We rent camera crews and equipment to film and effects studios, and we build our own rigs. We need a motion control camera robot on track that repeats a filmed move exactly, pass after pass.

1. Six rigs a year. Parts and shop work should stay under €90,000 a rig, with two track sections.
2. It carries 40 kg of camera, lens and accessories. Our cameras take 3/8-16 base screws. Their lens rods are 19 mm, 104 mm apart and 120 mm under the lens axis. Focus, zoom and iris rings have module 0.8 teeth, and all three must be driven.
3. Top speeds: 3 m/s on the track, 70 degrees a second in rotation, 38 in lift, 120 in pan and tilt. Rotation, pan and tilt must never have to unwind.
4. With the arm level, the pan axis reaches at least 1.9 m from the rotation axis. Beside the track, the lens axis goes from 300 mm or less to 2.1 m or more above the floor. The camera stays upright as it rises.
5. Passes repeat within 0.5 mm at the camera.
6. Track gauge is 610 mm and section length 3,048 mm, to suit our transport racks. Two sections give at least 4 m of travel.
7. Every module passes an 850 mm doorway. The whole rig, with two sections and a 15 kg camera, weighs 650 kg at most.
8. It runs from one single-phase 230 V, 25 A outlet.
9. Stop buttons are in reach on both sides, at the camera and at the desk. An emergency stop from full track speed takes 1.5 m at most. If a drive dies at full speed, the rig must still stay on the track.
10. Our stage floors take M12 drop-in anchors in 15 mm holes, 50 mm deep. Where we can't drill, the rig may run slower.

# The design

**What the moves ask**

I put the heaviest rig on the rails at 610 kg: the machine, 40 kg of payload and the weights that balance it. Stopping that from 3 m/s within 1.5 m needs 9 / (2 × 1.5) = 3 m/s², or 1.8 kN at the rails. In lift, 40 kg on a 1.5 m boom is 40 × 9.81 × 1.5 = 589 N m. Repeating within 0.5 mm rules out free play in the main drives, and three endless axes rule out cables that wind up.

**A balanced boom that keeps the camera upright**

A vertical mast would give the height, but its carriage and guides would have to carry a 1.9 m overhang. A plain boom with the head on its end is simpler, but its pan axis would lean by as much as the boom does, up to 46 degrees. I choose a boom with an outer arm that a parallel link keeps upright.

The lift axis is 1,400 mm above the floor, the boom 1,500 mm long and the outer arm 650 mm. The boom swings from 43 degrees down to 46 up. With the tilt axis 135 mm under the nose pivot, the lens runs from 1,400 − 1,500 sin 43° − 135 = 242 mm to 2,344 mm.

Without counterweight, head, camera and payload (about 79 kg) would ask 79 × 9.81 × 1.5 = 1,160 N m continuously. Ten steel plates of 13 kg on a tail balance the rig with a 14 kg camera. A second rod takes seven more plates for 40 kg on top. The tail drops at 45 degrees behind the column.

The link is a carbon tube, 60 mm outside and 56 inside, with M16 rod ends, 400 mm above the pivots. The payload alone pulls it with 40 × 9.81 × 650 / 400 = 640 N when level. A rib inside the outer arm carries this pull forward.

**Sheet boxes, stiff at their joints**

Castings or a moulded carbon boom would need tooling that six rigs a year don't repay. I weld boxes from laser-cut and folded 5052 sheet, which folds and welds well. The boom is 450 × 388 mm in 4 mm sheet. Its second moment is about 169 × 10⁶ mm⁴, so the peak lift torque of 2,250 N m stresses it by only 2.6 MPa. The joints decide, not the skins. The lift bearings therefore sit in 12 mm plates welded to floor, sides and flange, and bored after welding.

The lift and nose pivots each turn on two opposed taper roller bearings, 30 × 62 mm, with shims to set the preload. Each housing is open at the back, so a sleeve can support the inner ring while its pin is drawn in. A cap then shuts it.

**A screw beside the boom**

A gearbox on the lift axis would need all 2,250 N m at its output. A ball screw, 32 mm with 10 mm lead, works on a lever of 533 mm at level, 409 at the bottom and 394 at the top. A 1 kW motor with 3.2 N m gives about 1.8 kN, hence 960, 735 and 710 N m. That holds the payload even before its plates are added. At 38 degrees a second the longest lever, 555 mm, asks 368 mm/s, or 2,210 rpm of a 3,000 rpm motor. Foot and nut hang in forks, so welded seats that are slightly out of line don't bend the screw.

**Holding the rack without play**

A belt would need tensioning at every set-up, and a friction wheel slips. I use a module 2 rack with a 30-tooth pinion, a 5:1 planetary gearbox and a 1.5 kW motor. At 3 m/s the motor turns at 4,775 rpm, under its 5,000. Peak force is 2,250 N, which gives 3.7 m/s².

The drive floats sideways and follows the rack. A wheel behind the rack pulls the pinion in: its lever is a steel bow of about 1,700 N/mm, closed by 0.7 mm, so 1,190 N. The teeth push apart with 2,250 × tan 20° = 820 N at the motor's peak, and with 2,330 × tan 20° = 848 N under the brake. Closed by 0.5 mm, the bow would pull with only 850 N and leave next to nothing in hand. The price is a lever that is harder to shut. Size 15 profile rails lie on slotted aluminium beams, dowelled across each joint.

**Turning without end**

The column stands on a 380 mm crossed roller bearing. A 200-tooth ring gear, a 20-tooth pinion and a 25:1 gearbox make 250:1, so 70 degrees a second is 2,917 rpm. A die spring presses the pinion into mesh with 672 × 160 / 88 = 1,220 N. That keeps both flanks in touch up to 1,000 N m, since 1,000 / 0.3 × tan 20° = 1,210 N. Beyond that, a fixed post stops the pinion 0.75 mm out.

Pan and tilt use hollow strain wave reducers at 100:1, with motor, brake and slip ring on the same axis. Tilt's 67 N m holds 40 kg up to 170 mm off its axis. The pan reducer is a size larger, because the whole head hangs from its bearing. A catch ring holds the hub if that bearing's output lets go.

The head is a frame of 38 and 30 mm tubes in slit clamps. Hand levers on the clamps that carry the tilt axis let it be moved to suit each camera. Three geared lens motors clamp to the 19 mm rods.

**Stopping with a dead drive**

A cam at each end starts a slow zone 1.1 m before the buffer. The spring brake gives 14 × 5 / 0.03 = 2,330 N. After 50 ms of delay it slows 610 kg from 3 to 1.3 m/s. The remaining 0.5 kJ goes into a hydraulic buffer of 200 mm stroke, with 500 / 0.2 = 2,500 N on average and 3.3 kN at most. A stroke of 100 mm would double both, and may bring the boom's pivot plates to yield at their welds, above a crew.

The track's feet stand only 340 mm from its middle, which gives 610 × 9.81 × 0.34 = 2,035 N m against tipping, less than the lift's peak. Full torque therefore needs floor anchors, six to a section, each through a hollow screw that passes the 15 mm drill. The head tips a loose track by a further 79 × 9.81 × 0.65 = 504 N m, so even 1,500 N m of lift leaves no margin there. The rig must not run on a loose track until it has removable outriggers that double this stance.

**Processes for six a year**

Aluminium plates are laser cut, folded and welded, then bored or faced where bearings and seats need it. The large ones have their edges broken by hand before coating. Joint housings, clamps and forks are milled from 6061, pins are turned from 42CrMo4, and tubes and beams are sawn. The two head covers are printed in PA12. Motors, gearboxes, bearings, screw, rails and all electrics but the interface boards are bought. Rotate and lift use the same type of motor, and so do pan and tilt.

**Few cables to the floor**

The drives ride on board, so one umbilical brings power and data, and a thin lead joins the desk's stop button. The loom rises through the rotate slip ring, runs inside the boom and enters the outer arm. It parts at three keyed connectors, between carriage, column, boom and outer arm.

**Setting up and service**

The crew levels and anchors the track, sets the carriage on it, closes the pinch wheel and pins the buffers. Column, boom, actuator, link and outer arm follow, then the head, and the tail, which hooks onto the boom. In use the plates go on before the camera. Doors and a drop-out tray carry most of the electrics. The pivots have grease nipples.

**Check against the brief**

- Cost: not costed. Parts and shop work must be priced against the €90,000 before release. Sheet weldments, stock profiles and shared motors and bearings serve it.
- Payload: 40 kg, met by the lift drive, and by tilt while the payload's centre lies within 170 mm of the axis. The pan bearing is the tightest item and still to be tested. With the brake still on, a buffer stop slows the rig by (3,300 + 2,330) / 610 = 9.2 m/s². That asks 79 × 9.2 × 0.53 = 385 N m, and weight off the pan axis adds an estimated 120, so 505 of its 580 N m.
- Camera and lens interfaces: met, with 3/8-16 screws, 19 mm rods 104 mm apart and 120 mm under the lens axis, and module 0.8 gears on all three lens motors.
- Speeds: met by motor speed on track, rotation and lift. Pan and tilt ask 2,000 rpm of their motors, to be tested. Rotation, pan and tilt are endless.
- Reach: met, 2,150 mm level. Lens height: met beside the track, 242 to 2,344 mm. With the boom along the track the controller must stop it higher, to clear the rails and any outriggers.
- Repeat within 0.5 mm: to be tested. The rotate gearbox's 3 arcminutes, divided by ten, are 0.19 mm at the pan axis. Filmed passes must keep rotation under 1,000 N m, where its mesh starts to open.
- Track: 610 mm gauge and 3,048 mm sections, met. Travel is 4.2 m between buffers and 4.1 m between limits.
- Doorway: met. A track section is 740 mm wide over its anchor brackets and the carriage 706 mm; the head goes through end on.
- Mass: 583 kg as budgeted, and an estimated 613 kg with anchor brackets, safety gear and the long buffers. That leaves 37 kg for outriggers, so the complete rig must still be weighed.
- Supply: not shown. The rated 4,000 / 230 = 17 A leave out the amplifiers' power factor, and the track's peak alone asks 2,250 × 3 / 230 = 29 A. The controller must cap the drives' joint power, and the current under that cap has to be worked out. Peaks are then to be tested.
- Stop buttons: met on the rig, with two on the column, 1,125 mm above the floor, and one on the head. The desk's isn't in the model yet. It must come with the rig, in a box with the reset button, on a lead as long as the umbilical. Unless it is plugged in, the rig doesn't start.
- Emergency stop: 9 / (2 × 3.7) = 1.2 m plus reaction, to be tested. Dead drive: held by brake and buffer on paper, to be tested.
- Anchors: their 15 mm holes are met on floors that can be drilled, through sleeves of 16 mm bore. At the lift's peak they must hold 2,250 + 504 − 2,035 = 719 N m, a pull of 719 / 0.69 = 1,040 N, to be checked against their rating. Missed on a loose track, for want of outriggers. Their number, their room under a low head and their joint to the track have to be worked out; that joint must pass on up to 610 × 9.81 × 0.34 = 2,035 N m. With them, lift and rotate are held to 1,500 N m and the track to 1 m/s.

One more weak spot remains. A buffer stop with the boom across the track loads the pivot plates' welds most. Buffer and brake together make 3.3 + 2.3 = 5.6 kN, where a stroke of 100 mm would make 6.5 + 2.3 = 8.8 kN. That is about a third less, but above a crew it isn't proof enough: before release the welds' stress must be worked out for this load, and they need inspection after every such stop.

The model below doesn't have the outriggers yet. It also leaves out the desk's stop box and its lead, which must be ordered with each rig.

design.py (build123d, millimetres) builds the pieces and their assembly, and ends with product, the parts list, where each made piece names the folder of its shop programs. Its other words: bodies: what moves as one, the first standing still; joins: how the copies of a body hold; joints: a tree, each at 0 in the pose drawn; flexible: thin and springy; stops: copies that meet at the end of a range; loops: pins that close a linkage; couples: gears, screws, belts and cables; cables: drawn only; order: each copy with the way it comes from, and how far; show: about six seconds of the product at work; yearly: how many are made in a year; spec: the ratings, loads, sizes and flows of such a product; drives: what moves each axis; tools: tool points with their payload; tolerances: datums, sizes and fits that matter, by piece. Part 1 of 6:

FILE: design.py
import math
from contextlib import contextmanager
from types import SimpleNamespace

from build123d import *


# ---------------------------------------------------------------- pose and skeleton
AZIMUTH, LIFT, PAN = 131, 5, 5  # boom from +x, boom above level, head from the boom
LIFT_RANGE = (-43, 46)  # from level: 2.1 m at the head
PIVOT_Z = 1400  # lift axis above the floor
BOOM_LENGTH = 1500  # lift axis to nose axis
LINK_RISE = 400  # levelling link above both axes
PAN_REACH = 650  # nose axis to pan axis
TILT_DROP = 135  # tilt axis under the nose axis

# ---------------------------------------------------------------- workshop standards
X, Y, Z = Vector(1, 0, 0), Vector(0, 1, 0), Vector(0, 0, 1)
SIDES = (1, -1)
ABOVE, BELOW = (Align.CENTER, Align.CENTER, Align.MIN), (Align.CENTER, Align.CENTER, Align.MAX)
PITCH = {3: 0.5, 4: 0.7, 5: 0.8, 6: 1, 8: 1.25, 10: 1.5, 12: 1.75, 16: 2, 24: 3}  # ISO 261 coarse
CLEAR = {3: 3.4, 4: 4.5, 5: 5.5, 6: 6.6, 8: 9, 10: 11, 12: 13.5}  # ISO 273 medium
CAP_HEAD = {3: 5.5, 4: 7, 5: 8.5, 6: 10, 8: 13, 10: 16, 12: 18}  # ISO 4762
CAP_KEY = {3: 2.5, 4: 3, 5: 4, 6: 5, 8: 6, 10: 8, 12: 10}
COUNTERBORE = {3: 6.5, 4: 8, 5: 10, 6: 11, 8: 15, 10: 18, 12: 20}
FLAT_KEY = {3: 2, 4: 2.5, 5: 3, 6: 4, 8: 5, 10: 6}  # ISO 7380 and ISO 10642
NUT = {3: (5.5, 2.4), 4: (7, 3.2), 5: (8, 4.7), 8: (13, 6.8), 10: (16, 8.4), 12: (18, 10.8)}  # ISO 4032: across flats, height
THIN_NUT = {12: (18, 6), 16: (24, 8)}  # ISO 4035
SKIN, WALL, PLATE, PAD, DECK = 4, 6, 10, 12, 15  # aluminium plate in stock
SEAM = 0.05  # between plates that are welded
LEAD_IN, SLIP, BACKLASH = 0.5, 0.04, 0.1  # chamfer on fits; play taken off a spigot; play taken off each toothed piece
SEAT_PRESS, JOURNAL_PRESS = 0.03, 0.012  # rolling bearings: P7 seats in aluminium, m5 journals
LOCATING_DOWEL, LOCATING_LONG = 12, 24  # ISO 2338, in holes that are reamed through both pieces once they are lined up
SHORT_DOWEL, SHORT_LONG = 10, 20  # the same, where there is less room


def sin(degrees):
    return math.sin(math.radians(degrees))


def cos(degrees):
    return math.cos(math.radians(degrees))


def tan(degrees):
    return math.tan(math.radians(degrees))


def spot(x, y, z, normal=Z, along=None):
    """A place whose own z is the normal of the face that it lies on."""
    return Location(Plane((x, y, z), x_dir=along or (Y if abs(Vector(normal).X) > 0.9 else X), z_dir=normal))


def grid(dx, dy, z=0, normal=Z, x=0, y=0):
    """The corners of a rectangle about (x, y)."""
    return [spot(x + a, y + b, z, normal) for a in sorted({-dx / 2, dx / 2}) for b in sorted({-dy / 2, dy / 2})]


def ring(circle, count, z=0, normal=Z, start=0):
    """A bolt circle about the z axis."""
    return [spot(circle / 2 * cos(start + 360 * k / count), circle / 2 * sin(start + 360 * k / count), z, normal) for k in range(count)]


def on(base, places):
    return [base * at for at in places]


def on_each(bases, places):
    return [base * at for base in bases for at in places]


def lifted(places, by):
    """The same places, moved along their own normals."""
    return [at * Pos(0, 0, by) for at in places]


def flipped(places, through):
    """The same holes, seen from the far side of a wall."""
    return [at * Pos(0, 0, -through) * Rot(180, 0, 0) for at in places]


def side_plane(y):
    """Sketch plane with x forward and z up, whose normal is -y."""
    return Plane.XZ.offset(-y)


# ---------------------------------------------------------------- features, used inside a BuildPart
def block(x0, x1, y0, y1, z0, z1, mode=Mode.ADD):
    with Locations(((x0 + x1) / 2, (y0 + y1) / 2, (z0 + z1) / 2)):
        Box(abs(x1 - x0), abs(y1 - y0), abs(z1 - z0), mode=mode)


def boss(places, d, height):
    with Locations(*places):
        Cylinder(d / 2, height, align=ABOVE)


def drill(places, d, depth):
    with Locations(*places):
        Cylinder(d / 2, depth, align=BELOW, mode=Mode.SUBTRACT)


def tap_blind(places, m, depth):
    """The thread at its major diameter, and the core hole three pitches deeper."""
    drill(places, m - PITCH[m], depth + 3 * PITCH[m])
    drill(places, m, depth)


def counterbore(places, m, sink, depth):
    drill(places, CLEAR[m], depth)
    drill(places, COUNTERBORE[m], sink)


def countersink(places, m, depth):
    """For ISO 10642, whose head is 2.24 d across."""
    drill(places, CLEAR[m], depth)
    with Locations(*places):
        Cone(m / 2, 1.12 * m, 0.62 * m, align=BELOW, mode=Mode.SUBTRACT)


def seat(places, d, depth):
    """A bore that fits, with its lead-in."""
    drill(places, d, depth)
    with Locations(*places):
        Cone(d / 2, d / 2 + LEAD_IN, LEAD_IN, align=BELOW, mode=Mode.SUBTRACT)


def shape(points, radius=0):
    """A polygon with round corners; a third number gives a corner a radius of its own."""
    area = sum(a[0] * b[1] - b[0] * a[1] for a, b in zip(points, [*points[1:], points[0]]))
    with BuildSketch() as face:
        Polygon(*[p[:2] for p in (points if area > 0 else points[::-1])], align=None)
        for x, y, *own in points:
            if r := own[0] if own else radius:
                fillet(face.vertices().sort_by_distance((x, y, 0))[0], r)
    return face.sketch


def prism(plane, points, amount, radius=0, mode=Mode.ADD):
    """That polygon, laid on a plane and extruded along the plane's normal."""
    extrude(plane * shape(points, radius), amount=amount, dir=plane.z_dir, mode=mode)


def rectangle(x0, x1, y0, y1):
    return [(x0, y0), (x1, y0), (x1, y1), (x0, y1)]


def mirrored(half):
    """An outline from its half at +x."""
    return [*half, *[(-p[0], *p[1:]) for p in reversed(half)]]


def turned(profile, mode=Mode.ADD):
    """A profile of (diameter, z), revolved about z; a third number rounds that corner."""
    revolve(Plane.XZ * shape([(d / 2, *rest) for d, *rest in profile]), Axis.Z, mode=mode)


def folded(panels, t, toward):
    """Sheet metal from flat panels that share edges, drawn to sharp corners on one skin; the metal lies toward that way from the first panel. Bends have radius t."""
    panels = [[Vector(p) for p in panel] for panel in panels]
    normal = lambda panel: sum((a.cross(b) for a, b in zip(panel, panel[1:] + panel[:1])), Vector()).normalized()
    edges = lambda panel: list(zip(panel, panel[1:] + panel[:1]))
    if normal(panels[0]).dot(toward) < 0:
        panels[0].reverse()
    trimmed = [[] for _ in panels]
    for k, panel in enumerate(panels[1:], 1):
        j, a, b = next((j, a, b) for j in range(k) for a, b in edges(panels[j]) if a in panel and b in panel)
        if (a, b) in edges(panel):
            panel.reverse()
        up, edge = normal(panels[j]), (b - a).normalized()
        out, onward = edge.cross(up), edge.cross(normal(panel))
        angle, inward = out.get_angle(onward), onward.dot(up) > 0
        setback = (2 * t if inward else t) * tan(angle / 2)
        trimmed[j] += [(p, p - out * setback) for p in (a, b)]
        trimmed[k] += [(p, p + onward * setback) for p in (a, b)]
        a, b = a - out * setback, b - out * setback
        revolve(Face(Wire.make_polygon([a, b, b + up * t, a + up * t])), Axis(a + up * (2 * t if inward else -t), -edge if inward else edge), angle)
    for panel, moves in zip(panels, trimmed):
        extrude(Face(Wire.make_polygon([next((to for at, to in moves if at == p), p) for p in panel])), amount=t, dir=normal(panel))


def strip(plane, path, t, width, radius=None):
    """A bent strip of even width: path is its outside, which keeps the metal on its left."""
    radius, outer, inner = radius or t, [], []
    ways = [(Vector(*b) - Vector(*a)).normalized() for a, b in zip(path, path[1:])]
    for point, before, after in zip(path, [ways[0], *ways], [*ways, ways[-1]]):
        left, turn = Z.cross(before + after).normalized(), before.cross(after).Z
        inside = Vector(*point) + left * (t / left.dot(Z.cross(before)))
        outer.append((*point, 0 if abs(turn) < 1e-6 else radius + t * (turn > 0)))
        inner.append((inside.X, inside.Y, 0 if abs(turn) < 1e-6 else radius + t * (turn < 0)))
    prism(plane, outer + inner[::-1], width)


def gear_outline(module, teeth, backlash):
    """Involute teeth of 20 degrees; the first tooth lies on +x."""
    pitch = module * teeth / 2
    base, tip, root = pitch * cos(20), pitch + module, pitch - 1.25 * module
    involute = lambda r: math.degrees(math.tan(math.acos(base / r)) - math.acos(base / r))
    half = lambda r: math.degrees((math.pi * module - 2 * backlash) / (4 * pitch)) + involute(pitch) - involute(max(r, base))
    point = lambda r, angle: (r * cos(angle), r * sin(angle))
    foot, step, edges = max(base, root), 360 / teeth, []
    for k in range(teeth):
        for s in SIDES:
            edges.append(Edge.make_three_point_arc(*[point(r, k * step + s * half(r)) for r in (foot, pitch, tip)]))
            if foot > root:
                edges.append(Edge.make_line(*[point(r, k * step + s * half(r)) for r in (root, foot)]))
        edges.append(Edge.make_three_point_arc(*[point(tip, k * step + s * half(tip)) for s in (-1, 0, 1)]))
        edges.append(Edge.make_three_point_arc(*[point(root, k * step + a) for a in (half(root), step / 2, step - half(root))]))
    return Face(Wire.combine(edges)[0])


def threads(places, m, depth, pitch=None):
    """The tapped holes of a bought unit, for its entry in product."""
    return [{"male": False, "d": m, "pitch": pitch or PITCH[m], "from": tuple(at.position), "to": tuple((at * Pos(0, 0, -depth)).position)} for at in places]


def stud(d, pitch, z0, z1):
    return [{"male": True, "d": d, "pitch": pitch, "from": (0, 0, z0), "to": (0, 0, z1)}]


# ---------------------------------------------------------------- standard parts
def hexagon(z, across_flats, height, mode=Mode.ADD):
    prism(Plane.XY.offset(z), [(across_flats / 2 / cos(30) * cos(60 * k), across_flats / 2 / cos(30) * sin(60 * k)) for k in range(6)], height, mode=mode)


def make_cap_screw(m, length):  # ISO 4762
    with BuildPart() as screw:
        turned([(0, -length), (0.8 * m, -length), (m, 0.1 * m - length), (m, 0), (CAP_HEAD[m], 0), (CAP_HEAD[m], 0.9 * m), (CAP_HEAD[m] - 0.2 * m, m), (0, m)])
        hexagon(m, CAP_KEY[m], -0.55 * m, Mode.SUBTRACT)
    return screw.part


def make_button_screw(m, length):  # ISO 7380
    with BuildPart() as screw:
        turned([(0, -length), (m, -length), (m, 0), (1.9 * m if m < 6 else 1.75 * m, 0), (1.7 * m, 0.22 * m), (0.8 * m, 0.55 * m), (0, 0.55 * m)])
        hexagon(0.55 * m, FLAT_KEY[m], -0.35 * m, Mode.SUBTRACT)
    return screw.part


def make_countersunk_screw(m, length):  # ISO 10642
    with BuildPart() as screw:
        turned([(0, -length), (m, -length), (m, -0.62 * m), (2.24 * m, 0), (0, 0)])
        hexagon(0, FLAT_KEY[m], -0.4 * m, Mode.SUBTRACT)
    return screw.part


def make_set_screw(m, length):  # ISO 4026
    with BuildPart() as screw:
        turned([(0, -length), (0.66 * m, -length), (m, 0.17 * m - length), (m, 0), (0, 0)])
        hexagon(0, m / 2, -0.5 * m, Mode.SUBTRACT)
    return screw.part


def make_nut(m, across_flats, height):  # ISO 4032 and ISO 4035
    with BuildPart() as nut:
        hexagon(0, across_flats, height)
        drill([Pos(0, 0, height)], m, height)
    return nut.part


def make_lock_nut(m, across_flats, height):  # ISO 7040
    with BuildPart() as nut:
        hexagon(0, across_flats, height)
        turned([(0, height), (1.4 * m, height), (1.2 * m, 1.2 * m), (0, 1.2 * m)])
        drill([Pos(0, 0, 1.2 * m)], m, 1.2 * m)
    return nut.part


def make_washer(bore, outside, thick):  # ISO 7093
    with BuildPart() as washer:
        turned(rectangle(bore, outside, 0, thick))
    return washer.part


def make_dowel(d, long):  # ISO 2338
    with BuildPart() as pin:
        boss([Pos(0, 0, 0)], d, long)
        chamfer(pin.edges().filter_by(GeomType.CIRCLE), d / 10)
    return pin.part


# ================================================================ track
GAUGE, SECTION, SECTIONS = 610, 3048, 2  # 2 ft track in 10 ft sections
TRACK_START = -3740  # near end, from the rotate axis
TIE_PITCH, TIES = 610, 5
CELL = 38  # slotted profile, 38 x 38 and 38 x 76, with 8 mm slots
SLOT_OPENING, SLOT_LIP, SLOT_ROOM, SLOT_DEPTH, CELL_BORE = 8.2, 2.5, 19, 11, 6.8
TIE_LENGTH, TIE_Z = GAUGE + CELL, 50
BEAM_Z = TIE_Z + CELL
RAIL_Z = BEAM_Z + 2 * CELL
RAIL_WIDE, RAIL_HIGH, RAIL_WAIST, BLOCK_TOP = 15, 15, 11, 28  # profile rail, size 15
RAIL_SCREWS = [spot(0, 60 * k, RAIL_HIGH) for k in range(-25, 26)]  # one in every hole, so that two always share a block's pull
STRIP_WIDE, STRIP_T = 16, 4  # lies 3.9 under each lip of the slot
DOWEL, DOWEL_LONG = 8, 40  # ISO 2338, across each joint of two beams
RAIL_DOWEL, RAIL_DOWEL_LONG = 5, 20  # lines up the raceways across each joint of two rails
BLOCK_SCREWS = grid(26, 26, BLOCK_TOP)
FOOT_X, FOOT_LUG_Z, FOOT_LUG, FOOT_PLATE, FOOT_TONGUE = TIE_LENGTH / 2 + 16, 40, 18, 6, 45
FOOT_TONGUE_SCREW = spot(10 - FOOT_TONGUE, 0, FOOT_LUG_Z - TIE_Z - CELL / 2, -Z)
ANCHOR_STATIONS, ANCHOR_OUT, ANCHOR_PLATE, ANCHOR_HALF = (-1000, 90, 1000), 26, 8, 36  # six floor anchors to a section, for rigs that are bolted down
ANCHOR_DOWEL = spot(ANCHOR_PLATE, 0, BEAM_Z + CELL, X)  # keys the bracket to the beam lengthwise, between the slots
ANCHOR_SCREWS = [spot(ANCHOR_PLATE, s * 24, RAIL_Z - CELL / 2, X) for s in SIDES]
SLEEVE_THREAD, SLEEVE_LONG = 24, 90
RACK_MODULE, RACK_TEETH = 2, 485
RACK_LENGTH, RACK_WIDE, RACK_HIGH, RACK_Z = RACK_TEETH * math.pi * RACK_MODULE, 20, 22, 109
RACK_PITCH_X = RACK_WIDE / 2 - RACK_MODULE
CLIP_HOLE, CLIP_HOLE_Z, CLIP_TONGUE, CLIP_T = 7, 5, 4, 5  # in the rack's back, at each tie
CLIP_Z = RACK_Z + CLIP_HOLE_Z - math.sqrt(CLIP_HOLE ** 2 - CLIP_TONGUE ** 2) / 2
SADDLE_BASE, CLIP_X, SADDLE_SCREW_X, RACK_SCREW_Y = 15, -22, 27, 8
SPLICE_LONG, SPLICE_T, SPLICE_DOWEL, SPLICE_DOWEL_LONG = 180, 12, 6, 24  # under the butt of two racks
SPLICE_DOWEL_Y, SPLICE_SCREW_Y = 15, (40, 75)  # each way from the butt
# A steel cam at each end holds that end's own two sensors: the slow-down one over the last 1.1 m, the limit over the last 50 mm, and both through the buffer's stroke.
SLOW_ZONE, LIMIT_ZONE, CAM_WIDE, CAM_T, CAM_GAP = 1100, 50, 14, 8, 2.5
CAM_LANE, LANE_PITCH, SENSOR_STAGGER, CAM_LEAD, CAM_PITCH = -68, 20, 30, 180, 520  # the first screw lies by the lead beyond the buffer's first touch
CAM_STATIONS = [CAM_PITCH * k - 390 for k in range(4)]  # along a rack: the near cam takes the first three, the far one the last three
BUMPER_LONG, BUMPER_WIDE, BUFFER_Z, BUMPER_PINS, PIN_Z = 115, 50, 217, (25, 90), RAIL_Z - CELL / 2
BUFFER_REACH, BUFFER_STROKE, BUFFER_THREAD, BUMPER_PIN = 500, 200, 42, 12  # the reach is the pad's, from the end of the track
TAB_SETBACK, TAB_T = 12, 5


def slot_outline():
    """One T-slot, in a face that lies on y = 0 and looks up."""
    return mirrored([(SLOT_OPENING / 2, 1), (SLOT_OPENING / 2, -SLOT_LIP), (SLOT_ROOM / 2, -SLOT_LIP), (SLOT_ROOM / 2, -5.5), (4, -SLOT_DEPTH)])


def make_beam():
    """The profile comes anodised from the extruder. Its +x side lies outward."""
    with BuildPart() as beam:
        with BuildSketch(Plane.XZ):
            RectangleRounded(CELL, 2 * CELL, 1.5)
            with Locations(Pos(0, CELL), Pos(0, -CELL) * Rot(0, 0, 180), *[Pos(s * CELL / 2, k * CELL / 2) * Rot(0, 0, -90 * s) for s in SIDES for k in SIDES]):
                add(shape(slot_outline()), mode=Mode.SUBTRACT)
            with GridLocations(0, CELL, 1, 2):
                Circle(CELL_BORE / 2, mode=Mode.SUBTRACT)
            add(shape(mirrored([(2, -11), (15, 0), (2, 11)]), 1), mode=Mode.SUBTRACT)
        extrude(amount=SECTION / 2, both=True)
        drill([spot(CELL / 2, s * (SECTION / 2 - y), CELL / 2, X) for s in SIDES for y in BUMPER_PINS], BUMPER_PIN + 1.6, CELL)  # the pin's ball passes
        seat([spot(0, s * SECTION / 2, -CELL / 2, Y * s) for s in SIDES], DOWEL, DOWEL_LONG / 2 + 1)
        drill([spot(CELL / 2, y, 0, X) for y in ANCHOR_STATIONS], SHORT_DOWEL, CELL / 2)
    return beam.part


def make_tie():
    with BuildPart() as tie:
        with BuildSketch(Plane.YZ):
            RectangleRounded(CELL, CELL, 1.5)
            with Locations(*[Rot(0, 0, 90 * k) * Pos(0, CELL / 2) for k in range(4)]):
                add(shape(slot_outline()), mode=Mode.SUBTRACT)
            Circle(CELL_BORE / 2, mode=Mode.SUBTRACT)
        extrude(amount=TIE_LENGTH / 2, both=True)
        drill([spot(s * TIE_LENGTH / 2, 0, 0, X * s) for s in SIDES], 8, 24)
    return tie.part


def make_slot_nut():
    with BuildPart() as nut:
        prism(Plane.YZ.offset(-8), mirrored([(4.3, -6.4), (6.7, -4), (6.7, 0), (3.9, 0), (3.9, 1.2)]), 16)
        drill([Pos(0, 0, 1.2)], 6, 7.6)
    return nut.part


CORNER_BRACKET_SCREWS = [spot(22, 0, 6), spot(6, 0, CELL / 2, X)]


def make_corner_bracket():
    with BuildPart() as bracket:
        prism(side_plane(15), [(0, 0), (40, 0), (40, 6), (6, 40), (0, 40)], 30)
        block(6, 40, -12, 12, 6, 40, Mode.SUBTRACT)
        drill(CORNER_BRACKET_SCREWS, CLEAR[6], 6)
    return bracket.part


def make_foot_bracket():
    """Closes a tie's end. The foot's moment goes into the tie by a tongue that is screwed under it."""
    low, reach = FOOT_LUG_Z - TIE_Z - CELL / 2, FOOT_X - TIE_LENGTH / 2
    with BuildPart() as bracket:
        prism(Plane.XY.offset(low), [(-FOOT_TONGUE, -CELL / 2), (reach + 12, -CELL / 2, 12), (reach + 12, CELL / 2, 12), (-FOOT_TONGUE, CELL / 2)], FOOT_LUG)
        block(-FOOT_TONGUE, 0, -CELL / 2, CELL / 2, -CELL / 2, 0, Mode.SUBTRACT)
        block(0, FOOT_PLATE, -CELL / 2, CELL / 2, low, CELL / 2)
        countersink([spot(FOOT_PLATE, 0, 0, X)], 8, FOOT_PLATE)
        drill([Pos(reach, 0, low + FOOT_LUG)], 12, FOOT_LUG)
        drill([FOOT_TONGUE_SCREW], CLEAR[6], TIE_Z - FOOT_LUG_Z)
    return bracket.part


def make_anchor_bracket():
    """Hangs on a beam's outer side, with a tongue in its lower slot and a dowel in its wall; x points outward and z is from the floor."""
    slot, half, lug_top = BEAM_Z + CELL / 2, ANCHOR_HALF, FOOT_LUG_Z + SLEEVE_THREAD
    with BuildPart() as bracket:
        prism(Plane.XY.offset(FOOT_LUG_Z), [(0, -half), (ANCHOR_PLATE + 10, -half), (ANCHOR_OUT + 20, -12), (ANCHOR_OUT + 20, 12), (ANCHOR_PLATE + 10, half), (0, half)], SLEEVE_THREAD)
        prism(side_plane(half), [(0, lug_top), (ANCHOR_PLATE, lug_top), (ANCHOR_PLATE, RAIL_Z - 9), (0, RAIL_Z - 9), (0, slot + 4), (-2, slot + 4), (-2, slot - 4), (0, slot - 4)], 2 * half)
        drill(ANCHOR_SCREWS, CLEAR[6], ANCHOR_PLATE)
        drill([ANCHOR_DOWEL], SHORT_DOWEL, ANCHOR_PLATE)
        drill([Pos(ANCHOR_OUT, 0, lug_top)], SLEEVE_THREAD, SLEEVE_THREAD)
    return bracket.part


def make_anchor_sleeve():
    """Screwed down onto the floor. The 15 mm drill, the drop-in anchor and its M12 bolt go through it."""
    with BuildPart() as sleeve:
        boss([Pos(0, 0, 0)], SLEEVE_THREAD, SLEEVE_LONG - 12)
        hexagon(SLEEVE_LONG - 12, 22, 12)
        drill([Pos(0, 0, SLEEVE_LONG)], 16, SLEEVE_LONG)
    return sleeve.part


def make_levelling_foot():
    with BuildPart() as foot:
        turned([(0, 0), (38, 0), (38, 5), (20, 15), (13, 17), (13, 20), (12, 27), (12, 61), (10, 62), (0, 62)])
        hexagon(20, 17, 7)
    return foot.part


def rail_outline(play):
    w, n, h = RAIL_WIDE / 2 + play, RAIL_WAIST / 2 + play, RAIL_HIGH
    return mirrored([(w, -play), (w, 0.45 * h + play), (n, 0.58 * h + play), (n, 0.68 * h - play), (w, 0.8 * h - play), (w, h + play)])


def make_rail():
    with BuildPart() as rail:
        prism(side_plane(SECTION / 2), rail_outline(0), SECTION)
        drill(RAIL_SCREWS, 4.5, RAIL_HIGH)
        drill(RAIL_SCREWS, 7.5, 5.3)
        drill([spot(0, s * SECTION / 2, RAIL_HIGH / 2, Y * s) for s in SIDES], RAIL_DOWEL, RAIL_DOWEL_LONG / 2 + 1)
    return rail.part


def make_rail_block():
    with BuildPart() as carriage:
        block(-17, 17, -19.7, 19.7, 4.3, BLOCK_TOP)
        block(-16.5, 16.5, -30.7, 30.7, 4.3, BLOCK_TOP - 1.2)  # end caps and seals
        prism(side_plane(31), rail_outline(0.06), 62, mode=Mode.SUBTRACT)
        drill(BLOCK_SCREWS, 4, 5)
    return carriage.part


def make_nut_strip():
    with BuildPart() as bar:
        block(-STRIP_WIDE / 2, STRIP_WIDE / 2, 4 - SECTION / 2, SECTION / 2 - 4, -SLOT_LIP - STRIP_T, -SLOT_LIP)
        drill(lifted(RAIL_SCREWS, -RAIL_HIGH - SLOT_LIP), 4, STRIP_T)
    return bar.part


def make_rack():
    """Teeth toward +x; both ends are cut through a gap, so that racks butt in pitch."""
    step, root = math.pi * RACK_MODULE, RACK_PITCH_X - 1.25 * RACK_MODULE
    half = lambda x: step / 4 - BACKLASH / 2 - (x - RACK_PITCH_X) * tan(20)
    teeth = [(x, (k + 0.5) * step - RACK_LENGTH / 2 + s * half(x)) for k in range(RACK_TEETH) for x, s in ((root, -1), (RACK_WIDE / 2, -1), (RACK_WIDE / 2, 1), (root, 1))]
    with BuildPart() as rack:
        prism(Plane.XY, [(-RACK_WIDE / 2, -RACK_LENGTH / 2), (root, -RACK_LENGTH / 2), *teeth, (root, RACK_LENGTH / 2), (-RACK_WIDE / 2, RACK_LENGTH / 2)], RACK_HIGH)
        drill([spot(-RACK_WIDE / 2, (k - TIES // 2) * TIE_PITCH, CLIP_HOLE_Z, -X) for k in range(TIES)], CLIP_HOLE, 4)
        drill([Pos(-1, RACK_SCREW_Y, RACK_HIGH)], 6.5, RACK_HIGH)
        tap_blind([spot(-1, y, 0, -Z) for y in CAM_STATIONS], 5, 8)
        drill([Pos(-1, s * (RACK_LENGTH / 2 - SPLICE_DOWEL_Y), RACK_HIGH) for s in SIDES], SPLICE_DOWEL, RACK_HIGH)
        drill([Pos(-1, s * (RACK_LENGTH / 2 - y), RACK_HIGH) for s in SIDES for y in SPLICE_SCREW_Y], CLEAR[5], RACK_HIGH)
    return rack.part


SPLICE_DOWELS, SPLICE_SCREWS = grid(0, 2 * SPLICE_DOWEL_Y, x=-1), [at for y in SPLICE_SCREW_Y for at in grid(0, 2 * y, x=-1)]


def make_rack_splice():
    """Stiffer sideways than a rack. Its dowels are reamed through both racks while a short length of rack, laid in mesh, holds them in pitch."""
    with BuildPart() as bar:
        block(-RACK_WIDE / 2, RACK_WIDE / 2, -SPLICE_LONG / 2, SPLICE_LONG / 2, -SPLICE_T, 0)
        drill(SPLICE_DOWELS, SPLICE_DOWEL, SPLICE_T)
        drill(SPLICE_SCREWS, 5, SPLICE_T)
    return bar.part


def make_rack_saddle():
    top = RACK_Z - BEAM_Z
    with BuildPart() as saddle:
        block(-36, 36, -15, 15, 0, SADDLE_BASE)
        block(-RACK_WIDE / 2, 16, -15, 15, 0, top)
        block(RACK_WIDE / 2, 16, -15, 15, 0, CLIP_Z - BEAM_Z)  # lip that the tooth tips lie against
        block(-36, -RACK_WIDE / 2 - 0.2, -15, 15, 0, CLIP_Z - BEAM_Z)
        block(-36, 0, -15, 15, 0, top)
        drill([Pos(x, 0, CLIP_Z - BEAM_Z) for x in (CLIP_X, SADDLE_SCREW_X)], CLEAR[6], CLIP_Z - BEAM_Z)
        tap_blind([Pos(-1, RACK_SCREW_Y, top)], 5, 12)
    return saddle.part


def make_rack_clip():
    """Its screw is sunk, so that the pinch wheel passes with 4.8 to spare."""
    back, half = -RACK_WIDE / 2 - CLIP_X, CLIP_TONGUE / 2
    with BuildPart() as clip:
        prism(Plane.XY, [(-12, -13, 4), (back, -13), (back, -half), (back + 3, -half), (back + 3, half), (back, half), (back, 13), (-12, 13, 4)], CLIP_T)
        countersink([Pos(0, 0, CLIP_T)], 6, CLIP_T)
    return clip.part


CAM_LANES = [CAM_LANE - LANE_PITCH * k for k in range(4)]  # near slow-down, near limit, far limit, far slow-down
CAM_SCREWS = [spot(0, CAM_PITCH * k - CAM_LEAD, 0, -Z) for k in range(3)]


def make_cam_bracket():
    with BuildPart() as bar:
        block(CAM_LANES[-1] - 10, 9, -10, 10, -6, 0)
        drill([Pos(x, 0, 0) for x in (-1, CAM_LANES[0], CAM_LANES[-1])], CLEAR[5], 6)
    return bar.part


def make_limit_cam():
    """Its y runs toward the middle of the track, from where the limit sensor stands as the buffer is touched; the slow-down lane lies on x = 0."""
    half, start, end = CAM_WIDE / 2, -BUFFER_STROKE - 20, SLOW_ZONE + SENSOR_STAGGER
    with BuildPart() as cam:
        prism(Plane.XY, [(half, start), (half, end), (-half, end), (-half, LIMIT_ZONE), (-half - LANE_PITCH, LIMIT_ZONE), (-half - LANE_PITCH, start)], CAM_T, 2)
        drill(CAM_SCREWS, 5, CAM_T)
    return cam.part


def make_joining_tab():
    """Lies on a beam's side along y; its ear stands out along x."""
    with BuildPart() as tab:
        strip(Plane.XY.offset(-12.5), [(0, 50), (0, 0), (40, 0)], TAB_T, 25)
        fillet(tab.edges().filter_by(Axis.Y).group_by(Axis.X)[-1], 4)
        drill([spot(TAB_T, 36, 0, X)], CLEAR[6], TAB_T)
        drill([spot(27, TAB_T, 0, Y)], CLEAR[8], TAB_T)
    return tab.part


def make_bumper_body():
    """Straddles a beam; its origin is on the buffer's axis, at the end of the track."""
    w, top, low = BUMPER_WIDE / 2, RAIL_Z - BUFFER_Z, PIN_Z - 18 - BUFFER_Z
    with BuildPart() as body:
        with BuildSketch(Plane.XZ):
            Circle(w)
            add(shape(rectangle(-w, w, low, 0)))
            add(shape(mirrored([(CELL / 2 + 0.3, low - 1), (CELL / 2 + 0.3, top), (15, top), (15, top + 25, 12)])), mode=Mode.SUBTRACT)
            Circle(BUFFER_THREAD / 2 + 0.2, mode=Mode.SUBTRACT)
        extrude(amount=-BUMPER_LONG)
        drill([spot(w, y, PIN_Z - BUFFER_Z, X) for y in BUMPER_PINS], BUMPER_PIN + 0.2, BUMPER_WIDE)
    return body.part


BUFFER_NOSE = BUFFER_REACH - BUFFER_STROKE - 20


def make_buffer():
    with BuildPart() as buffer:
        turned([(0, -30), (BUFFER_THREAD, -30), (BUFFER_THREAD, BUMPER_LONG), (52, BUMPER_LONG), (52, BUFFER_NOSE), (0, BUFFER_NOSE)])
    return buffer.part


def make_buffer_rod():
    with BuildPart() as rod:
        boss([Pos(0, 0, BUFFER_NOSE)], 16, BUFFER_REACH - BUFFER_NOSE - 18)
    return rod.part


def make_buffer_pad():
    with BuildPart() as pad:
        boss([Pos(0, 0, BUFFER_REACH - 18)], 36, 18)
        fillet(pad.edges().filter_by(GeomType.CIRCLE), 3)
    return pad.part


def make_buffer_cap():
    with BuildPart() as cap:
        turned([(0, -80), (44, -80), (48, -78), (48, 0), (BUFFER_THREAD, 0), (BUFFER_THREAD, -34), (0, -34)])
    return cap.part


def detent_pin(d, grip):
    """A shouldered pin with a sprung ball under its grip and a pull ring."""
    turned([(0, -grip - 2 * d), (d - 2, -grip - 2 * d), (d, 1 - grip - 2 * d), (d, 0), (1.5 * d, 0), (1.5 * d, 1.8 * d), (0, 1.8 * d)])
    with Locations((0.3 * d + 0.78, 0, -grip - 0.2 * d)):
        Sphere(0.2 * d)
    with Locations(Pos(1.1 * d, 0, 1.5 * d) * Rot(0, -15, 0)):
        Torus(1.2 * d, 0.1 * d)


def make_bumper_pin():
    with BuildPart() as pin:
        detent_pin(BUMPER_PIN, BUMPER_WIDE)
    return pin.part


TRACK_GUIDE = "profile rail and carriage 15, standard, 3048 long with ground and dowelled ends, 11.4 kN"
BUFFER = "hydraulic safety buffer M42 x 1.5, stroke 200, metered for 610 kg at 1.4 m/s: 0.6 kJ, 3.3 kN at most"


# ================================================================ servo motors, gearboxes and electrics
MOTOR_FRAMES = {80: (90, 70, 6, 150), 100: (115, 95, 8, 200)}  # bolt circle, pilot, screw, length with brake and encoder
MOTOR_SHAFT, MOTOR_SHAFT_LONG, MOTOR_FLANGE = 19, 30, 10
SMALL_MOTOR = "AC servo motor 230 V 1 kW, 3.2 N m, peak 9.6 N m, 3000 rpm, rotor 2 kg cm2, with 3.6 N m brake and absolute multi-turn optical encoder"
LARGE_MOTOR = "AC servo motor 230 V 1.5 kW, 4.8 N m, peak 14.3 N m, 3000 rpm, top speed 5000 rpm, rotor 6 kg cm2, with 14 N m brake and absolute multi-turn optical encoder"
ROTATE_RATIO, TRACK_RATIO = 25, 5  # with the gearboxes' inputs, each load is about 25 times its motor's inertia
ROTATE_GEARBOX, TRACK_GEARBOX = "planetary gearbox 100, 25 to 1, 160 N m, peak 256 N m, 3 arcmin, clamp hub", "planetary gearbox 100, 5 to 1, 110 N m, 3 arcmin, clamp hub"
GEARBOX_LONG, GEARBOX_FLANGE, GEARBOX_NOSE, GEARBOX_SHAFT, GEARBOX_SHAFT_LONG = 100, 12, 26, 22, 32
GEARBOX_SCREWS = grid(96, 96)
KEY_WIDE, KEY_TOP = 6, 13.5  # DIN 6885, 6 x 6
PINION_HUB, PINION_FACE = 13, 18
# 22 M6 on the gearbox's 22 k6 shaft: 0.006 to 0.032 tight, which leaves no play and 260 MPa in the hub at most; the key carries the peaks.
# The pinion is warmed to 130 C and drawn home by the M8 hole in the shaft's end, so that no force goes through the gearbox's bearings.
OUTPUT_SHAFT, PINION_BORE = GEARBOX_SHAFT + 0.01, GEARBOX_SHAFT - 0.01
OUTPUT_END = Pos(0, 0, GEARBOX_NOSE + GEARBOX_SHAFT_LONG)
AMPLIFIER_SCREWS, SUPPLY_24_SCREWS, SUPPLY_48_SCREWS = grid(40, 130, 0, -Z), grid(77, 117, 0, -Z), grid(50, 150, 0, -Z)
SMALL_UNIT_SCREWS, RESISTOR_SCREWS, RELAY_SCREWS = grid(0, 60, 0, -Z), grid(0, 150, 0, -Z), grid(60, 0, 0, -Z)
BOARD_LONG, BOARD_WIDE, BOARD_T, STANDOFF = 110, 80, 1.6, 12
BOARD_SCREWS = grid(BOARD_LONG - 10, BOARD_WIDE - 10)
BOARD_PLUGS = {"supply": (-36, 33), "stop": (-16, 33), "drive": (4, 33), "network": (28, 33), **{f"sensor {k + 1}": (17 * k - 36, -33) for k in range(4)}, "bus": (35, -33)}
BOARD_PLUG_HIGH = 7
UNIT_SIZES = {"Servo amplifier": (60, 160, 140), "Logic supply": (97, 159, 30), "Head supply": (124, 225, 41), "Contactor": (45, 80, 80), "Mains filter": (45, 80, 80),
              "Braking resistor": (40, 165, 20), "Track resistor": (60, 190, 40), "Head amplifier": (60, 90, 22), "Brake chopper": (60, 90, 22), "Camera supply": (60, 90, 22),
              "Branch breaker": (45, 80, 80), "Safety relay": (80, 45, 110)}
LOOM_HOLE, LOOM_SCREWS, LOOM_BACK, LOOM_PLUG = 36.5, grid(40, 40), 10, 65  # the connector at each split between modules
LOOM_CONNECTOR = "bayonet circular connector, shell 28, keyed, flanged socket and cable plug, 250 V 25 A power, signal and coaxial contacts"
HANDLE_SCREWS = grid(96, 44, 2)


def motor_screws(frame, z, normal=Z):
    return ring(MOTOR_FRAMES[frame][0], 4, z, normal, 45)


GEARBOX_BACK = Pos(0, 0, -GEARBOX_LONG) * Rot(0, 0, 225)  # the motor stands across the flange's screws


def make_servo_motor(frame):
    """The flange lies on z = 0, the shaft points up and the plugs look along -y."""
    _, pilot, m, length = MOTOR_FRAMES[frame]
    half, corner = frame / 2, 0.21 * frame
    with BuildPart() as case:
        prism(Plane.XY, rectangle(-half, half, -half, half), -MOTOR_FLANGE, 5)
        prism(Plane.XY, mirrored([(half - corner, -half), (half - corner, corner - half), (half, corner - half), (half, half - corner), (half - corner, half - corner), (half - corner, half)]), 28 - length)
        boss([spot(0, 0, 28 - length, -Z)], frame - 8, 28)  # encoder cap
        boss([Pos(0, 0, 0)], pilot - SLIP, 3)
        boss([spot(0, 2 - half, z - length, -Y) for z in (45, 78)], 22, 22)  # power and encoder plugs
        drill([Pos(0, 0, 3)], MOTOR_SHAFT + 0.1, 43)
        drill(motor_screws(frame, 0), CLEAR[m], MOTOR_FLANGE)
    return case.part


def make_servo_rotor():
    with BuildPart() as rotor:
        turned([(0, -39.9), (MOTOR_SHAFT, -39.9), (MOTOR_SHAFT, MOTOR_SHAFT_LONG - 1), (MOTOR_SHAFT - 2, MOTOR_SHAFT_LONG), (0, MOTOR_SHAFT_LONG)])
    return rotor.part


def make_gearbox(frame):
    """The front of its flange lies on z = 0 and the output points up."""
    _, pilot, m, _ = MOTOR_FRAMES[frame]
    back = [spot(0, 0, -GEARBOX_LONG, -Z)]
    with BuildPart() as case:
        prism(Plane.XY, rectangle(-60, 60, -60, 60), -GEARBOX_FLANGE, 10)
        turned([(0, -GEARBOX_LONG), (104 - SLIP, -GEARBOX_LONG), (104 - SLIP, 0), (80 - SLIP, 0), (80 - SLIP, GEARBOX_NOSE), (0, GEARBOX_NOSE)])
        if frame > 80:
            prism(Plane(GEARBOX_BACK), rectangle(-50, 50, -50, 50), 16, 5)
        drill(back, pilot, 4)
        drill(back, 32.1, GEARBOX_LONG)
        drill([Pos(0, 0, GEARBOX_NOSE)], GEARBOX_SHAFT + 0.1, GEARBOX_NOSE)
        drill(GEARBOX_SCREWS, CLEAR[8], GEARBOX_FLANGE)
        drill(on(GEARBOX_BACK, motor_screws(frame, 0, -Z)), m, 14)
    return case.part


def make_gearbox_input():
    with BuildPart() as hub:
        turned([(MOTOR_SHAFT, 6 - GEARBOX_LONG), (32, 6 - GEARBOX_LONG), (32, -50.1), (0, -50.1), (0, 34 - GEARBOX_LONG), (MOTOR_SHAFT, 34 - GEARBOX_LONG)])
        block(0, 16, -0.8, 0.8, -GEARBOX_LONG, 30 - GEARBOX_LONG, Mode.SUBTRACT)
    return hub.part


def make_gearbox_output():
    end = GEARBOX_NOSE + GEARBOX_SHAFT_LONG
    with BuildPart() as shaft:
        turned([(0, -50), (32, -50), (32, -0.1), (OUTPUT_SHAFT, -0.1), (OUTPUT_SHAFT, end - 1), (GEARBOX_SHAFT - 2, end), (0, end)])
        block(0, KEY_TOP, 0.02 - KEY_WIDE / 2, KEY_WIDE / 2 - 0.02, GEARBOX_NOSE + 2, end - 2)
        drill([OUTPUT_END], 8, 19)
    return shaft.part


def pinion(module, teeth):
    """Hub on z = 0, teeth above it, with a keyway and a set screw over the key."""
    top = PINION_HUB + PINION_FACE
    extrude(Pos(0, 0, PINION_HUB) * gear_outline(module, teeth, BACKLASH), amount=PINION_FACE, dir=Z)
    boss([Pos(0, 0, 0)], 44, PINION_HUB)
    seat([Pos(0, 0, top), spot(0, 0, 0, -Z)], PINION_BORE, top)
    block(0, KEY_TOP + 0.3, -KEY_WIDE / 2, KEY_WIDE / 2, 0, top, Mode.SUBTRACT)
    drill([spot(22, 0, PINION_HUB / 2, X)], 5, 10)


def electric_box(wide, long, high, screws, m, ribs=0):
    """A bought unit that stands on z = 0, with its terminals in a row on top."""
    block(-wide / 2, wide / 2, -long / 2, long / 2, 0, high)
    block(-wide / 2 + 4, wide / 2 - 4, long / 2 - 14, long / 2 - 2, high, high + 8)
    for k in range(ribs):
        block(-wide / 2 + 6, wide / 2 - 6, -long / 2 + 10 + 12 * k, -long / 2 + 15 + 12 * k, high - 2, high, Mode.SUBTRACT)
    drill(screws, m, 8)


def make_servo_amplifier():
    with BuildPart() as unit:
        electric_box(*UNIT_SIZES["Servo amplifier"], AMPLIFIER_SCREWS, 4, 9)
    return unit.part


def make_logic_supply():
    with BuildPart() as unit:
        electric_box(*UNIT_SIZES["Logic supply"], SUPPLY_24_SCREWS, 3, 9)
    return unit.part


def make_head_supply():
    with BuildPart() as unit:
        electric_box(*UNIT_SIZES["Head supply"], SUPPLY_48_SCREWS, 4, 12)
    return unit.part


def make_switchgear():
    with BuildPart() as unit:
        electric_box(*UNIT_SIZES["Contactor"], SMALL_UNIT_SCREWS, 4)
    return unit.part


def make_safety_relay():
    with BuildPart() as unit:
        electric_box(*UNIT_SIZES["Safety relay"], RELAY_SCREWS, 4)
    return unit.part


def make_loom_socket():
    with BuildPart() as socket:
        prism(Plane.XY, rectangle(-26, 26, -26, 26), 3, 5)
        turned(rectangle(0, LOOM_HOLE - 0.5, -LOOM_BACK, 22))
        drill(lifted(LOOM_SCREWS, 3), CLEAR[4], 3)
    return socket.part


def make_loom_plug():
    with BuildPart() as plug:
        turned([(0, 22), (LOOM_HOLE - 0.5, 22), (LOOM_HOLE - 0.5, 10), (44, 10), (44, 34), (38, 34), (38, LOOM_PLUG - 10), (30, LOOM_PLUG), (0, LOOM_PLUG)])
    return plug.part


def loom_seat(at, depth):
    drill([at], LOOM_HOLE, depth)
    drill(on(at, LOOM_SCREWS), 4, depth)


def make_cable_clip():
    with BuildPart() as clip:
        prism(Plane.XY, rectangle(-11, 11, -7, 7), 9, 2)
        block(5, 8, -7, 7, 3, 7, Mode.SUBTRACT)  # for the tie
        drill([spot(0, 0, 0, -Z)], 4, 6)
    return clip.part


def make_braking_resistor():
    with BuildPart() as unit:
        electric_box(*UNIT_SIZES["Braking resistor"], RESISTOR_SCREWS, 4, 11)
    return unit.part


def make_track_resistor():
    with BuildPart() as unit:
        electric_box(*UNIT_SIZES["Track resistor"], RESISTOR_SCREWS, 4, 13)
    return unit.part


def make_small_amplifier():
    with BuildPart() as unit:
        electric_box(*UNIT_SIZES["Head amplifier"], SMALL_UNIT_SCREWS, 4, 5)
    return unit.part


def make_interface_board():
    with BuildPart() as board:
        prism(Plane.XY, rectangle(-BOARD_LONG / 2, BOARD_LONG / 2, -BOARD_WIDE / 2, BOARD_WIDE / 2), BOARD_T)
        drill(lifted(BOARD_SCREWS, BOARD_T), 3.2, BOARD_T)
    return board.part


def make_standoff():
    with BuildPart() as post:
        hexagon(0, 5.5, STANDOFF)
        drill([Pos(0, 0, STANDOFF)], 3, STANDOFF)
    return post.part


def make_earth_tag():
    with BuildPart() as tag:
        boss([Pos(0, 0, 0)], 10, 1)
        block(0, 16, -2.5, 2.5, 0, 1)
        boss([spot(8, 0, 2.6, X)], 5, 8)  # crimped barrel
        drill([Pos(0, 0, 1)], 5.3, 1)
    return tag.part


def make_toothed_washer():
    with BuildPart() as washer:
        turned(rectangle(5.3, 10, 0, 0.6))
    return washer.part


def make_proximity_sensor():
    """The sensing face lies on z = 0."""
    with BuildPart() as sensor:
        turned([(0, 0), (12, 0), (12, 56), (10, 56), (10, 62), (0, 62)])
    return sensor.part


def make_folding_handle():
    """Plate on z = 0, with the bail folded down along -y."""
    with BuildPart() as handle:
        prism(Plane.XY, rectangle(-60, 60, -34, 34), 2, 6)
        prism(Plane.YZ.offset(-40), [(8, 2), (32, 2), (30, 14, 5), (10, 14, 5)], 80)  # knuckle over the spring
        with BuildLine(Plane.XY.offset(8)) as bail:
            FilletPolyline((-30, 13), (-57, 13), (-57, -38), (57, -38), (57, 13), (30, 13), radius=8)
        sweep(Face(Wire.make_circle(3.5, Plane(bail.line @ 0, z_dir=bail.line % 0))), bail.line)
        boss([spot(-42, -38, 8, X)], 13, 84)  # grip
        drill(HANDLE_SCREWS, CLEAR[4], 2)
    return handle.part


# ================================================================ carriage
BASE_HALF, BASE_END, BASE_LOW, EAVE_Z, DECK_Z = 320, 450, 245, 398, 525
DECK_END, DECK_CORNER, EAVE_CORNER, TONGUE = 335, 85, 40, 104
RIB_Y, RIB_FOOT, TRAY_T, BRIDGE_Z = 146, 40, 3, 470
CABLE_HOLE, RIB_HOLE_X, RIB_HOLE_Z = 80, (-210, 0, 210), 420
GLAND_HOLE, GLANDS = 11, [(0, 0), *[(24 * cos(60 * k), 24 * sin(60 * k)) for k in range(6)]]  # in the plates that shut those holes: no finger passes
LEG_Y, LEG_LONG, LEG_OUT, LEG_TOP, SHOE_Z = 410, 60, 350, 350, RAIL_Z + BLOCK_TOP
LEG_SCREW_Z, KEEPER_SCREW_Z, JACK_X, JACK_Z = (275, 325), (225, 295), 238, 321
SIDE_HANDLE_Y, SIDE_HANDLE_Z, PANEL_Z = 225, 340, 378
PANEL_SCREWS = [Pos(50 * k - 125, s * 105, 2) for k in range(6) for s in SIDES]
JACK_SCREWS, JACK_KEY_SCREWS = grid(68, 112, PAD), grid(0, 90, 0, -Z)
TRAY_SCREWS = [spot(x, s * (RIB_Y - 28), BASE_LOW - TRAY_T, -Z) for x in (-260, 0, 260) for s in SIDES]
TRAY_UNITS = [("Servo amplifier", -235, 0), ("Servo amplifier", -160, 0), ("Logic supply", -70, 0), ("Contactor", 15, -48), ("Mains filter", 15, 48),
              ("Contactor", 65, -48), ("Branch breaker", 65, 48), ("Safety relay", 165, -70), ("Track resistor", 270, 0), ("Braking resistor", -292, 0)]
UNIT_SCREWS = {"Servo amplifier": (4, AMPLIFIER_SCREWS), "Logic supply": (3, SUPPLY_24_SCREWS), "Head supply": (4, SUPPLY_48_SCREWS), "Braking resistor": (4, RESISTOR_SCREWS),
               "Track resistor": (4, RESISTOR_SCREWS), "Safety relay": (4, RELAY_SCREWS)}
TRAY_BOARD_X, CARRIAGE_EARTH, TRAY_EARTH = 165, spot(85, RIB_Y - WALL, 400, -Y, -X), Pos(115, 75, BASE_LOW)
# rotate axis
SLEW_BORE, SLEW_OUTSIDE, SLEW_WIDE, SLEW_RACE = 210, 380, 40, 297
SLEW_Z = DECK_Z - 2  # its seat is bored and faced after welding
SLEW_OUTER_SCREWS, SLEW_INNER_SCREWS = ring(350, 16), ring(240, 16)
SLEW_BEARING = "bolted crossed roller bearing 210 x 380 x 40, static 281 kN"
RING_MODULE, RING_TEETH, ROTATE_PINION_TEETH, RING_BORE, RING_FACE = 3, 200, 20, 530, 20
RING_SCREWS, RING_DOWELS = ring(560, 12, start=15), ring(560, 2)
DATUM_R, DATUM_FLAG, DATUM_GAP = 276, 14.8, 2  # a screw and its nut under the ring gear pass over a sensor in the deck

ROTATE_DRIVE_Y = -RING_MODULE * (RING_TEETH + ROTATE_PINION_TEETH) / 2
TABLE_D, TABLE_Z, TABLE_BORE, LARGE_SLIP = 670, 612, 200, 0.15
COLUMN_SCREWS = [Rot(0, 0, 45 + 90 * k) * Pos(308, s * 55, 0) for k in range(4) for s in SIDES]  # outside the column's four corner faces
COLUMN_DOWELS = ring(456, 2, start=90)
# The rotate gearbox hangs in a mount that swings about the first of three posts, which stands on the tangent of the mesh. A die spring (670 N) presses the pinion
# into the ring gear with 1,200 N, which keeps both flanks in touch to 1,000 N m; past that, the other two posts stop the mount 0.75 mm out.
MOUNT_RISE, MOUNT_POST, MOUNT_SPIGOT, MOUNT_HOLE = GEARBOX_FLANGE + 1, 20, 14, 23
MOUNT_POSTS = [Pos(s * 88, RING_MODULE * ROTATE_PINION_TEETH / 2, 0) for s in SIDES] + [Pos(0, -82, 0)]
MESH_SPRING, MESH_SPRING_FITTED, MESH_SPRING_FREE = spot(-72, -48, PAD / 2, -Y), 28, 32
GUARD_R, GUARD_T, GUARD_GAP, POST_D, POST_HOLE_Z = 330, 3, 21, 20, MOUNT_RISE + PAD / 2
GUARD_POSTS = [Rot(0, 0, a) * Pos(GUARD_R - GUARD_T - POST_D / 2, 0, DECK_Z) for a in (40, 140, 220, 320)]
COVER_POSTS = [Pos(s * 92, 2 + POST_D / 2 - BASE_END, DECK_Z) * Rot(0, 0, -90) for s in SIDES]
SPRING_POST = Pos(MESH_SPRING.position.X, ROTATE_DRIVE_Y - 15, DECK_Z) * Rot(0, 0, -90)
SLIP_RING = "slip ring 99 mm, 6 ways of 230 V 25 A, 24 signal ways, HD video"
SLIP_RING_SCREWS, SLIP_SHAFT_SCREWS, SLIP_MOUNT = ring(115, 4, start=45), grid(0, 32, 0, -Z), 15
SLIP_SHAFT_Z = BRIDGE_Z + WALL + SLIP_MOUNT - TABLE_Z
# track drive
TRACK_PINION_TEETH, DRIVE_Y, SLIDE_Z = 30, 310, 173
DRIVE_X = RACK_PITCH_X + RACK_MODULE * TRACK_PINION_TEETH / 2
ROD_Y, ROD_Z, ROD_D, ROD_FROM, ROD_TO, BUSH_LONG = 88, SLIDE_Z + 19, 16, -40, 116, 85
SLIDE_FLOAT = 2  # each way: pinion and pinch wheel grip the rack, and the slide follows it
BUSH_SCREWS = grid(60, 36, 0, -Z)
PINCH_D, PINCH_WIDE, PINCH_Z = 32, 15, 121
PINCH_X = -(RACK_WIDE + PINCH_D) / 2
PINCH_PIVOT, PINCH_LOCK, PINCH_GRIP = (PINCH_X - 32, 0), (-98, -45), 35
PINCH_JOURNAL, PINCH_PLAY, PINCH_COLLAR, BOW_WIDE, BOW_GAP, BOW_LONG = 14, 0.3, 15, 10, 7, 41
LEVER_DROP = SLIDE_Z - PINCH_Z - PINCH_WIDE - PAD  # from the slide's top to the lever's
TRACK_SENSORS = [(x, 95 - SENSOR_STAGGER * (k % 2)) for k, x in enumerate(CAM_LANES)]
HOOD_SLOPE = math.degrees(math.atan2(DECK_Z - EAVE_Z, BASE_END - DECK_END))
HOOD_FACE = Pos(0, DECK_END, DECK_Z) * Rot(-HOOD_SLOPE, 0, 0) * Pos(0, 0, SKIN + SEAM * cos(HOOD_SLOPE))  # its y runs down the slope
INLET_SCREWS = grid(220, 90, y=80)
INLET_PLUG, INLET_SIGNALS = Pos(-62, 80, 3), [Pos(x, 62, 3) for x in (10, 45, 80)]
INLET_EARTH, BACKSHELL_END = spot(-10, 100, 0, -Z), -60
BACKSHELL_GLANDS = {"mains": (-7, -5, 10), "data": (-2, 11, 5), "earth": (11, 0, 4)}  # x, y, cable


def unit_screws(name):
    return UNIT_SCREWS.get(name, (4, SMALL_UNIT_SCREWS))


def make_deck():
    inner = BASE_HALF - WALL
    drive = Pos(0, ROTATE_DRIVE_Y, 0)
    with BuildPart() as deck:
        prism(Plane.XY, mirrored([(TONGUE, -BASE_END, 5), (TONGUE, -DECK_END), (BASE_HALF - DECK_CORNER, -DECK_END, 8), (inner, DECK_CORNER - DECK_END - WALL),
                                  (inner, DECK_END + WALL - DECK_CORNER), (BASE_HALF - DECK_CORNER, DECK_END, 8)]), -DECK)
        drill([Pos(0, 0, 0)], SLEW_RACE + 19, DECK)
        drill([Pos(0, 0, 0)], SLEW_OUTSIDE + LARGE_SLIP, DECK_Z - SLEW_Z)
        prism(Plane(drive), rectangle(-63, 63, -63, 63), -DECK, 6, Mode.SUBTRACT)
        drill(SLEW_OUTER_SCREWS, 12, DECK)
        drill(on(drive, MOUNT_POSTS), MOUNT_SPIGOT, DECK)
        drill([Pos(DATUM_R, 0, 0)], 12.2, DECK)
    return deck.part


def make_rotate_mount(stock=0):
    """Its underside is milled, to hold the play on the posts."""
    ear, face = MESH_SPRING.position.X - 12, MESH_SPRING.position.Y
    with BuildPart() as mount:
        prism(Plane.XY.offset(-stock), [(106, 60, 10), (106, 10, 10), (60, -36, 10), (60, -60, 10), (22, -100, 10), (-22, -100, 10), (-60, -60, 3), (-60, face, 1.5), (ear, face), (ear, face + 16),
                         (-60, face + 16, 4), (-60, 8, 4), (-106, 8, 10), (-106, 60, 10)], PAD + stock)
        seat([Pos(0, 0, PAD)], 80, PAD + stock)
        drill(lifted(GEARBOX_SCREWS, PAD), 8, PAD + stock)
        drill(lifted(MOUNT_POSTS, PAD), MOUNT_HOLE, PAD + stock)
        drill([MESH_SPRING], CLEAR[6], 16)
    return mount.part


def make_mount_post():
    """Its bolt clamps it to the deck; the mount lies on its collar, with 0.1 of play under the washer."""
    fit, spigot, low, top = MOUNT_POST - SLIP, MOUNT_SPIGOT - SLIP, 1 - DECK, MOUNT_RISE + PAD + 0.1
    with BuildPart() as post:
        turned([(10.5, low), (spigot - 1, low), (spigot, low + LEAD_IN), (spigot, 0), (32, 0), (32, MOUNT_RISE), (fit, MOUNT_RISE), (fit, top - LEAD_IN), (fit - 1, top), (10.5, top)])
    return post.part


def make_mount_bush():
    with BuildPart() as bush:
        turned(rectangle(MOUNT_POST, MOUNT_HOLE + 0.04, 0, PAD))
    return bush.part


def make_mesh_spring():
    with BuildPart() as spring:
        turned(rectangle(10, 20, 0, MESH_SPRING_FITTED))
    return spring.part


def make_carriage_side():
    """x along the track, y up, outer face on z = 0."""
    end = BASE_END - PLATE
    with BuildPart() as side:
        prism(Plane.XY, mirrored([(end, BASE_LOW), (end, EAVE_Z), (BASE_END - EAVE_CORNER, EAVE_Z), (DECK_END - DECK_CORNER, DECK_Z)]), -WALL)
        prism(Plane.XY, rectangle(-120, 120, PANEL_Z - 90, PANEL_Z + 90), -WALL, 15, Mode.SUBTRACT)  # service window
        drill(on(Pos(0, PANEL_Z, -2), PANEL_SCREWS), 4, WALL)
        drill([at for s in SIDES for at in on(Pos(s * SIDE_HANDLE_Y, SIDE_HANDLE_Z, -2), HANDLE_SCREWS)], 4, WALL)
        drill([Pos(s * LEG_Y, z, 0) for s in SIDES for z in LEG_SCREW_Z], CLEAR[10], WALL)
    return side.part


def make_service_panel():
    with BuildPart() as panel:
        prism(Plane.XY, rectangle(-140, 140, -117, 117), 2, 5)
        drill(PANEL_SCREWS, CLEAR[4], 2)
    return panel.part


def make_carriage_end():
    with BuildPart() as end:
        prism(Plane.XY, rectangle(-BASE_HALF, BASE_HALF, BASE_LOW, EAVE_Z), -PLATE)
        drill([at for s in SIDES for at in on(Pos(s * JACK_X, JACK_Z, -PAD), JACK_SCREWS)], 10, PLATE)
    return end.part
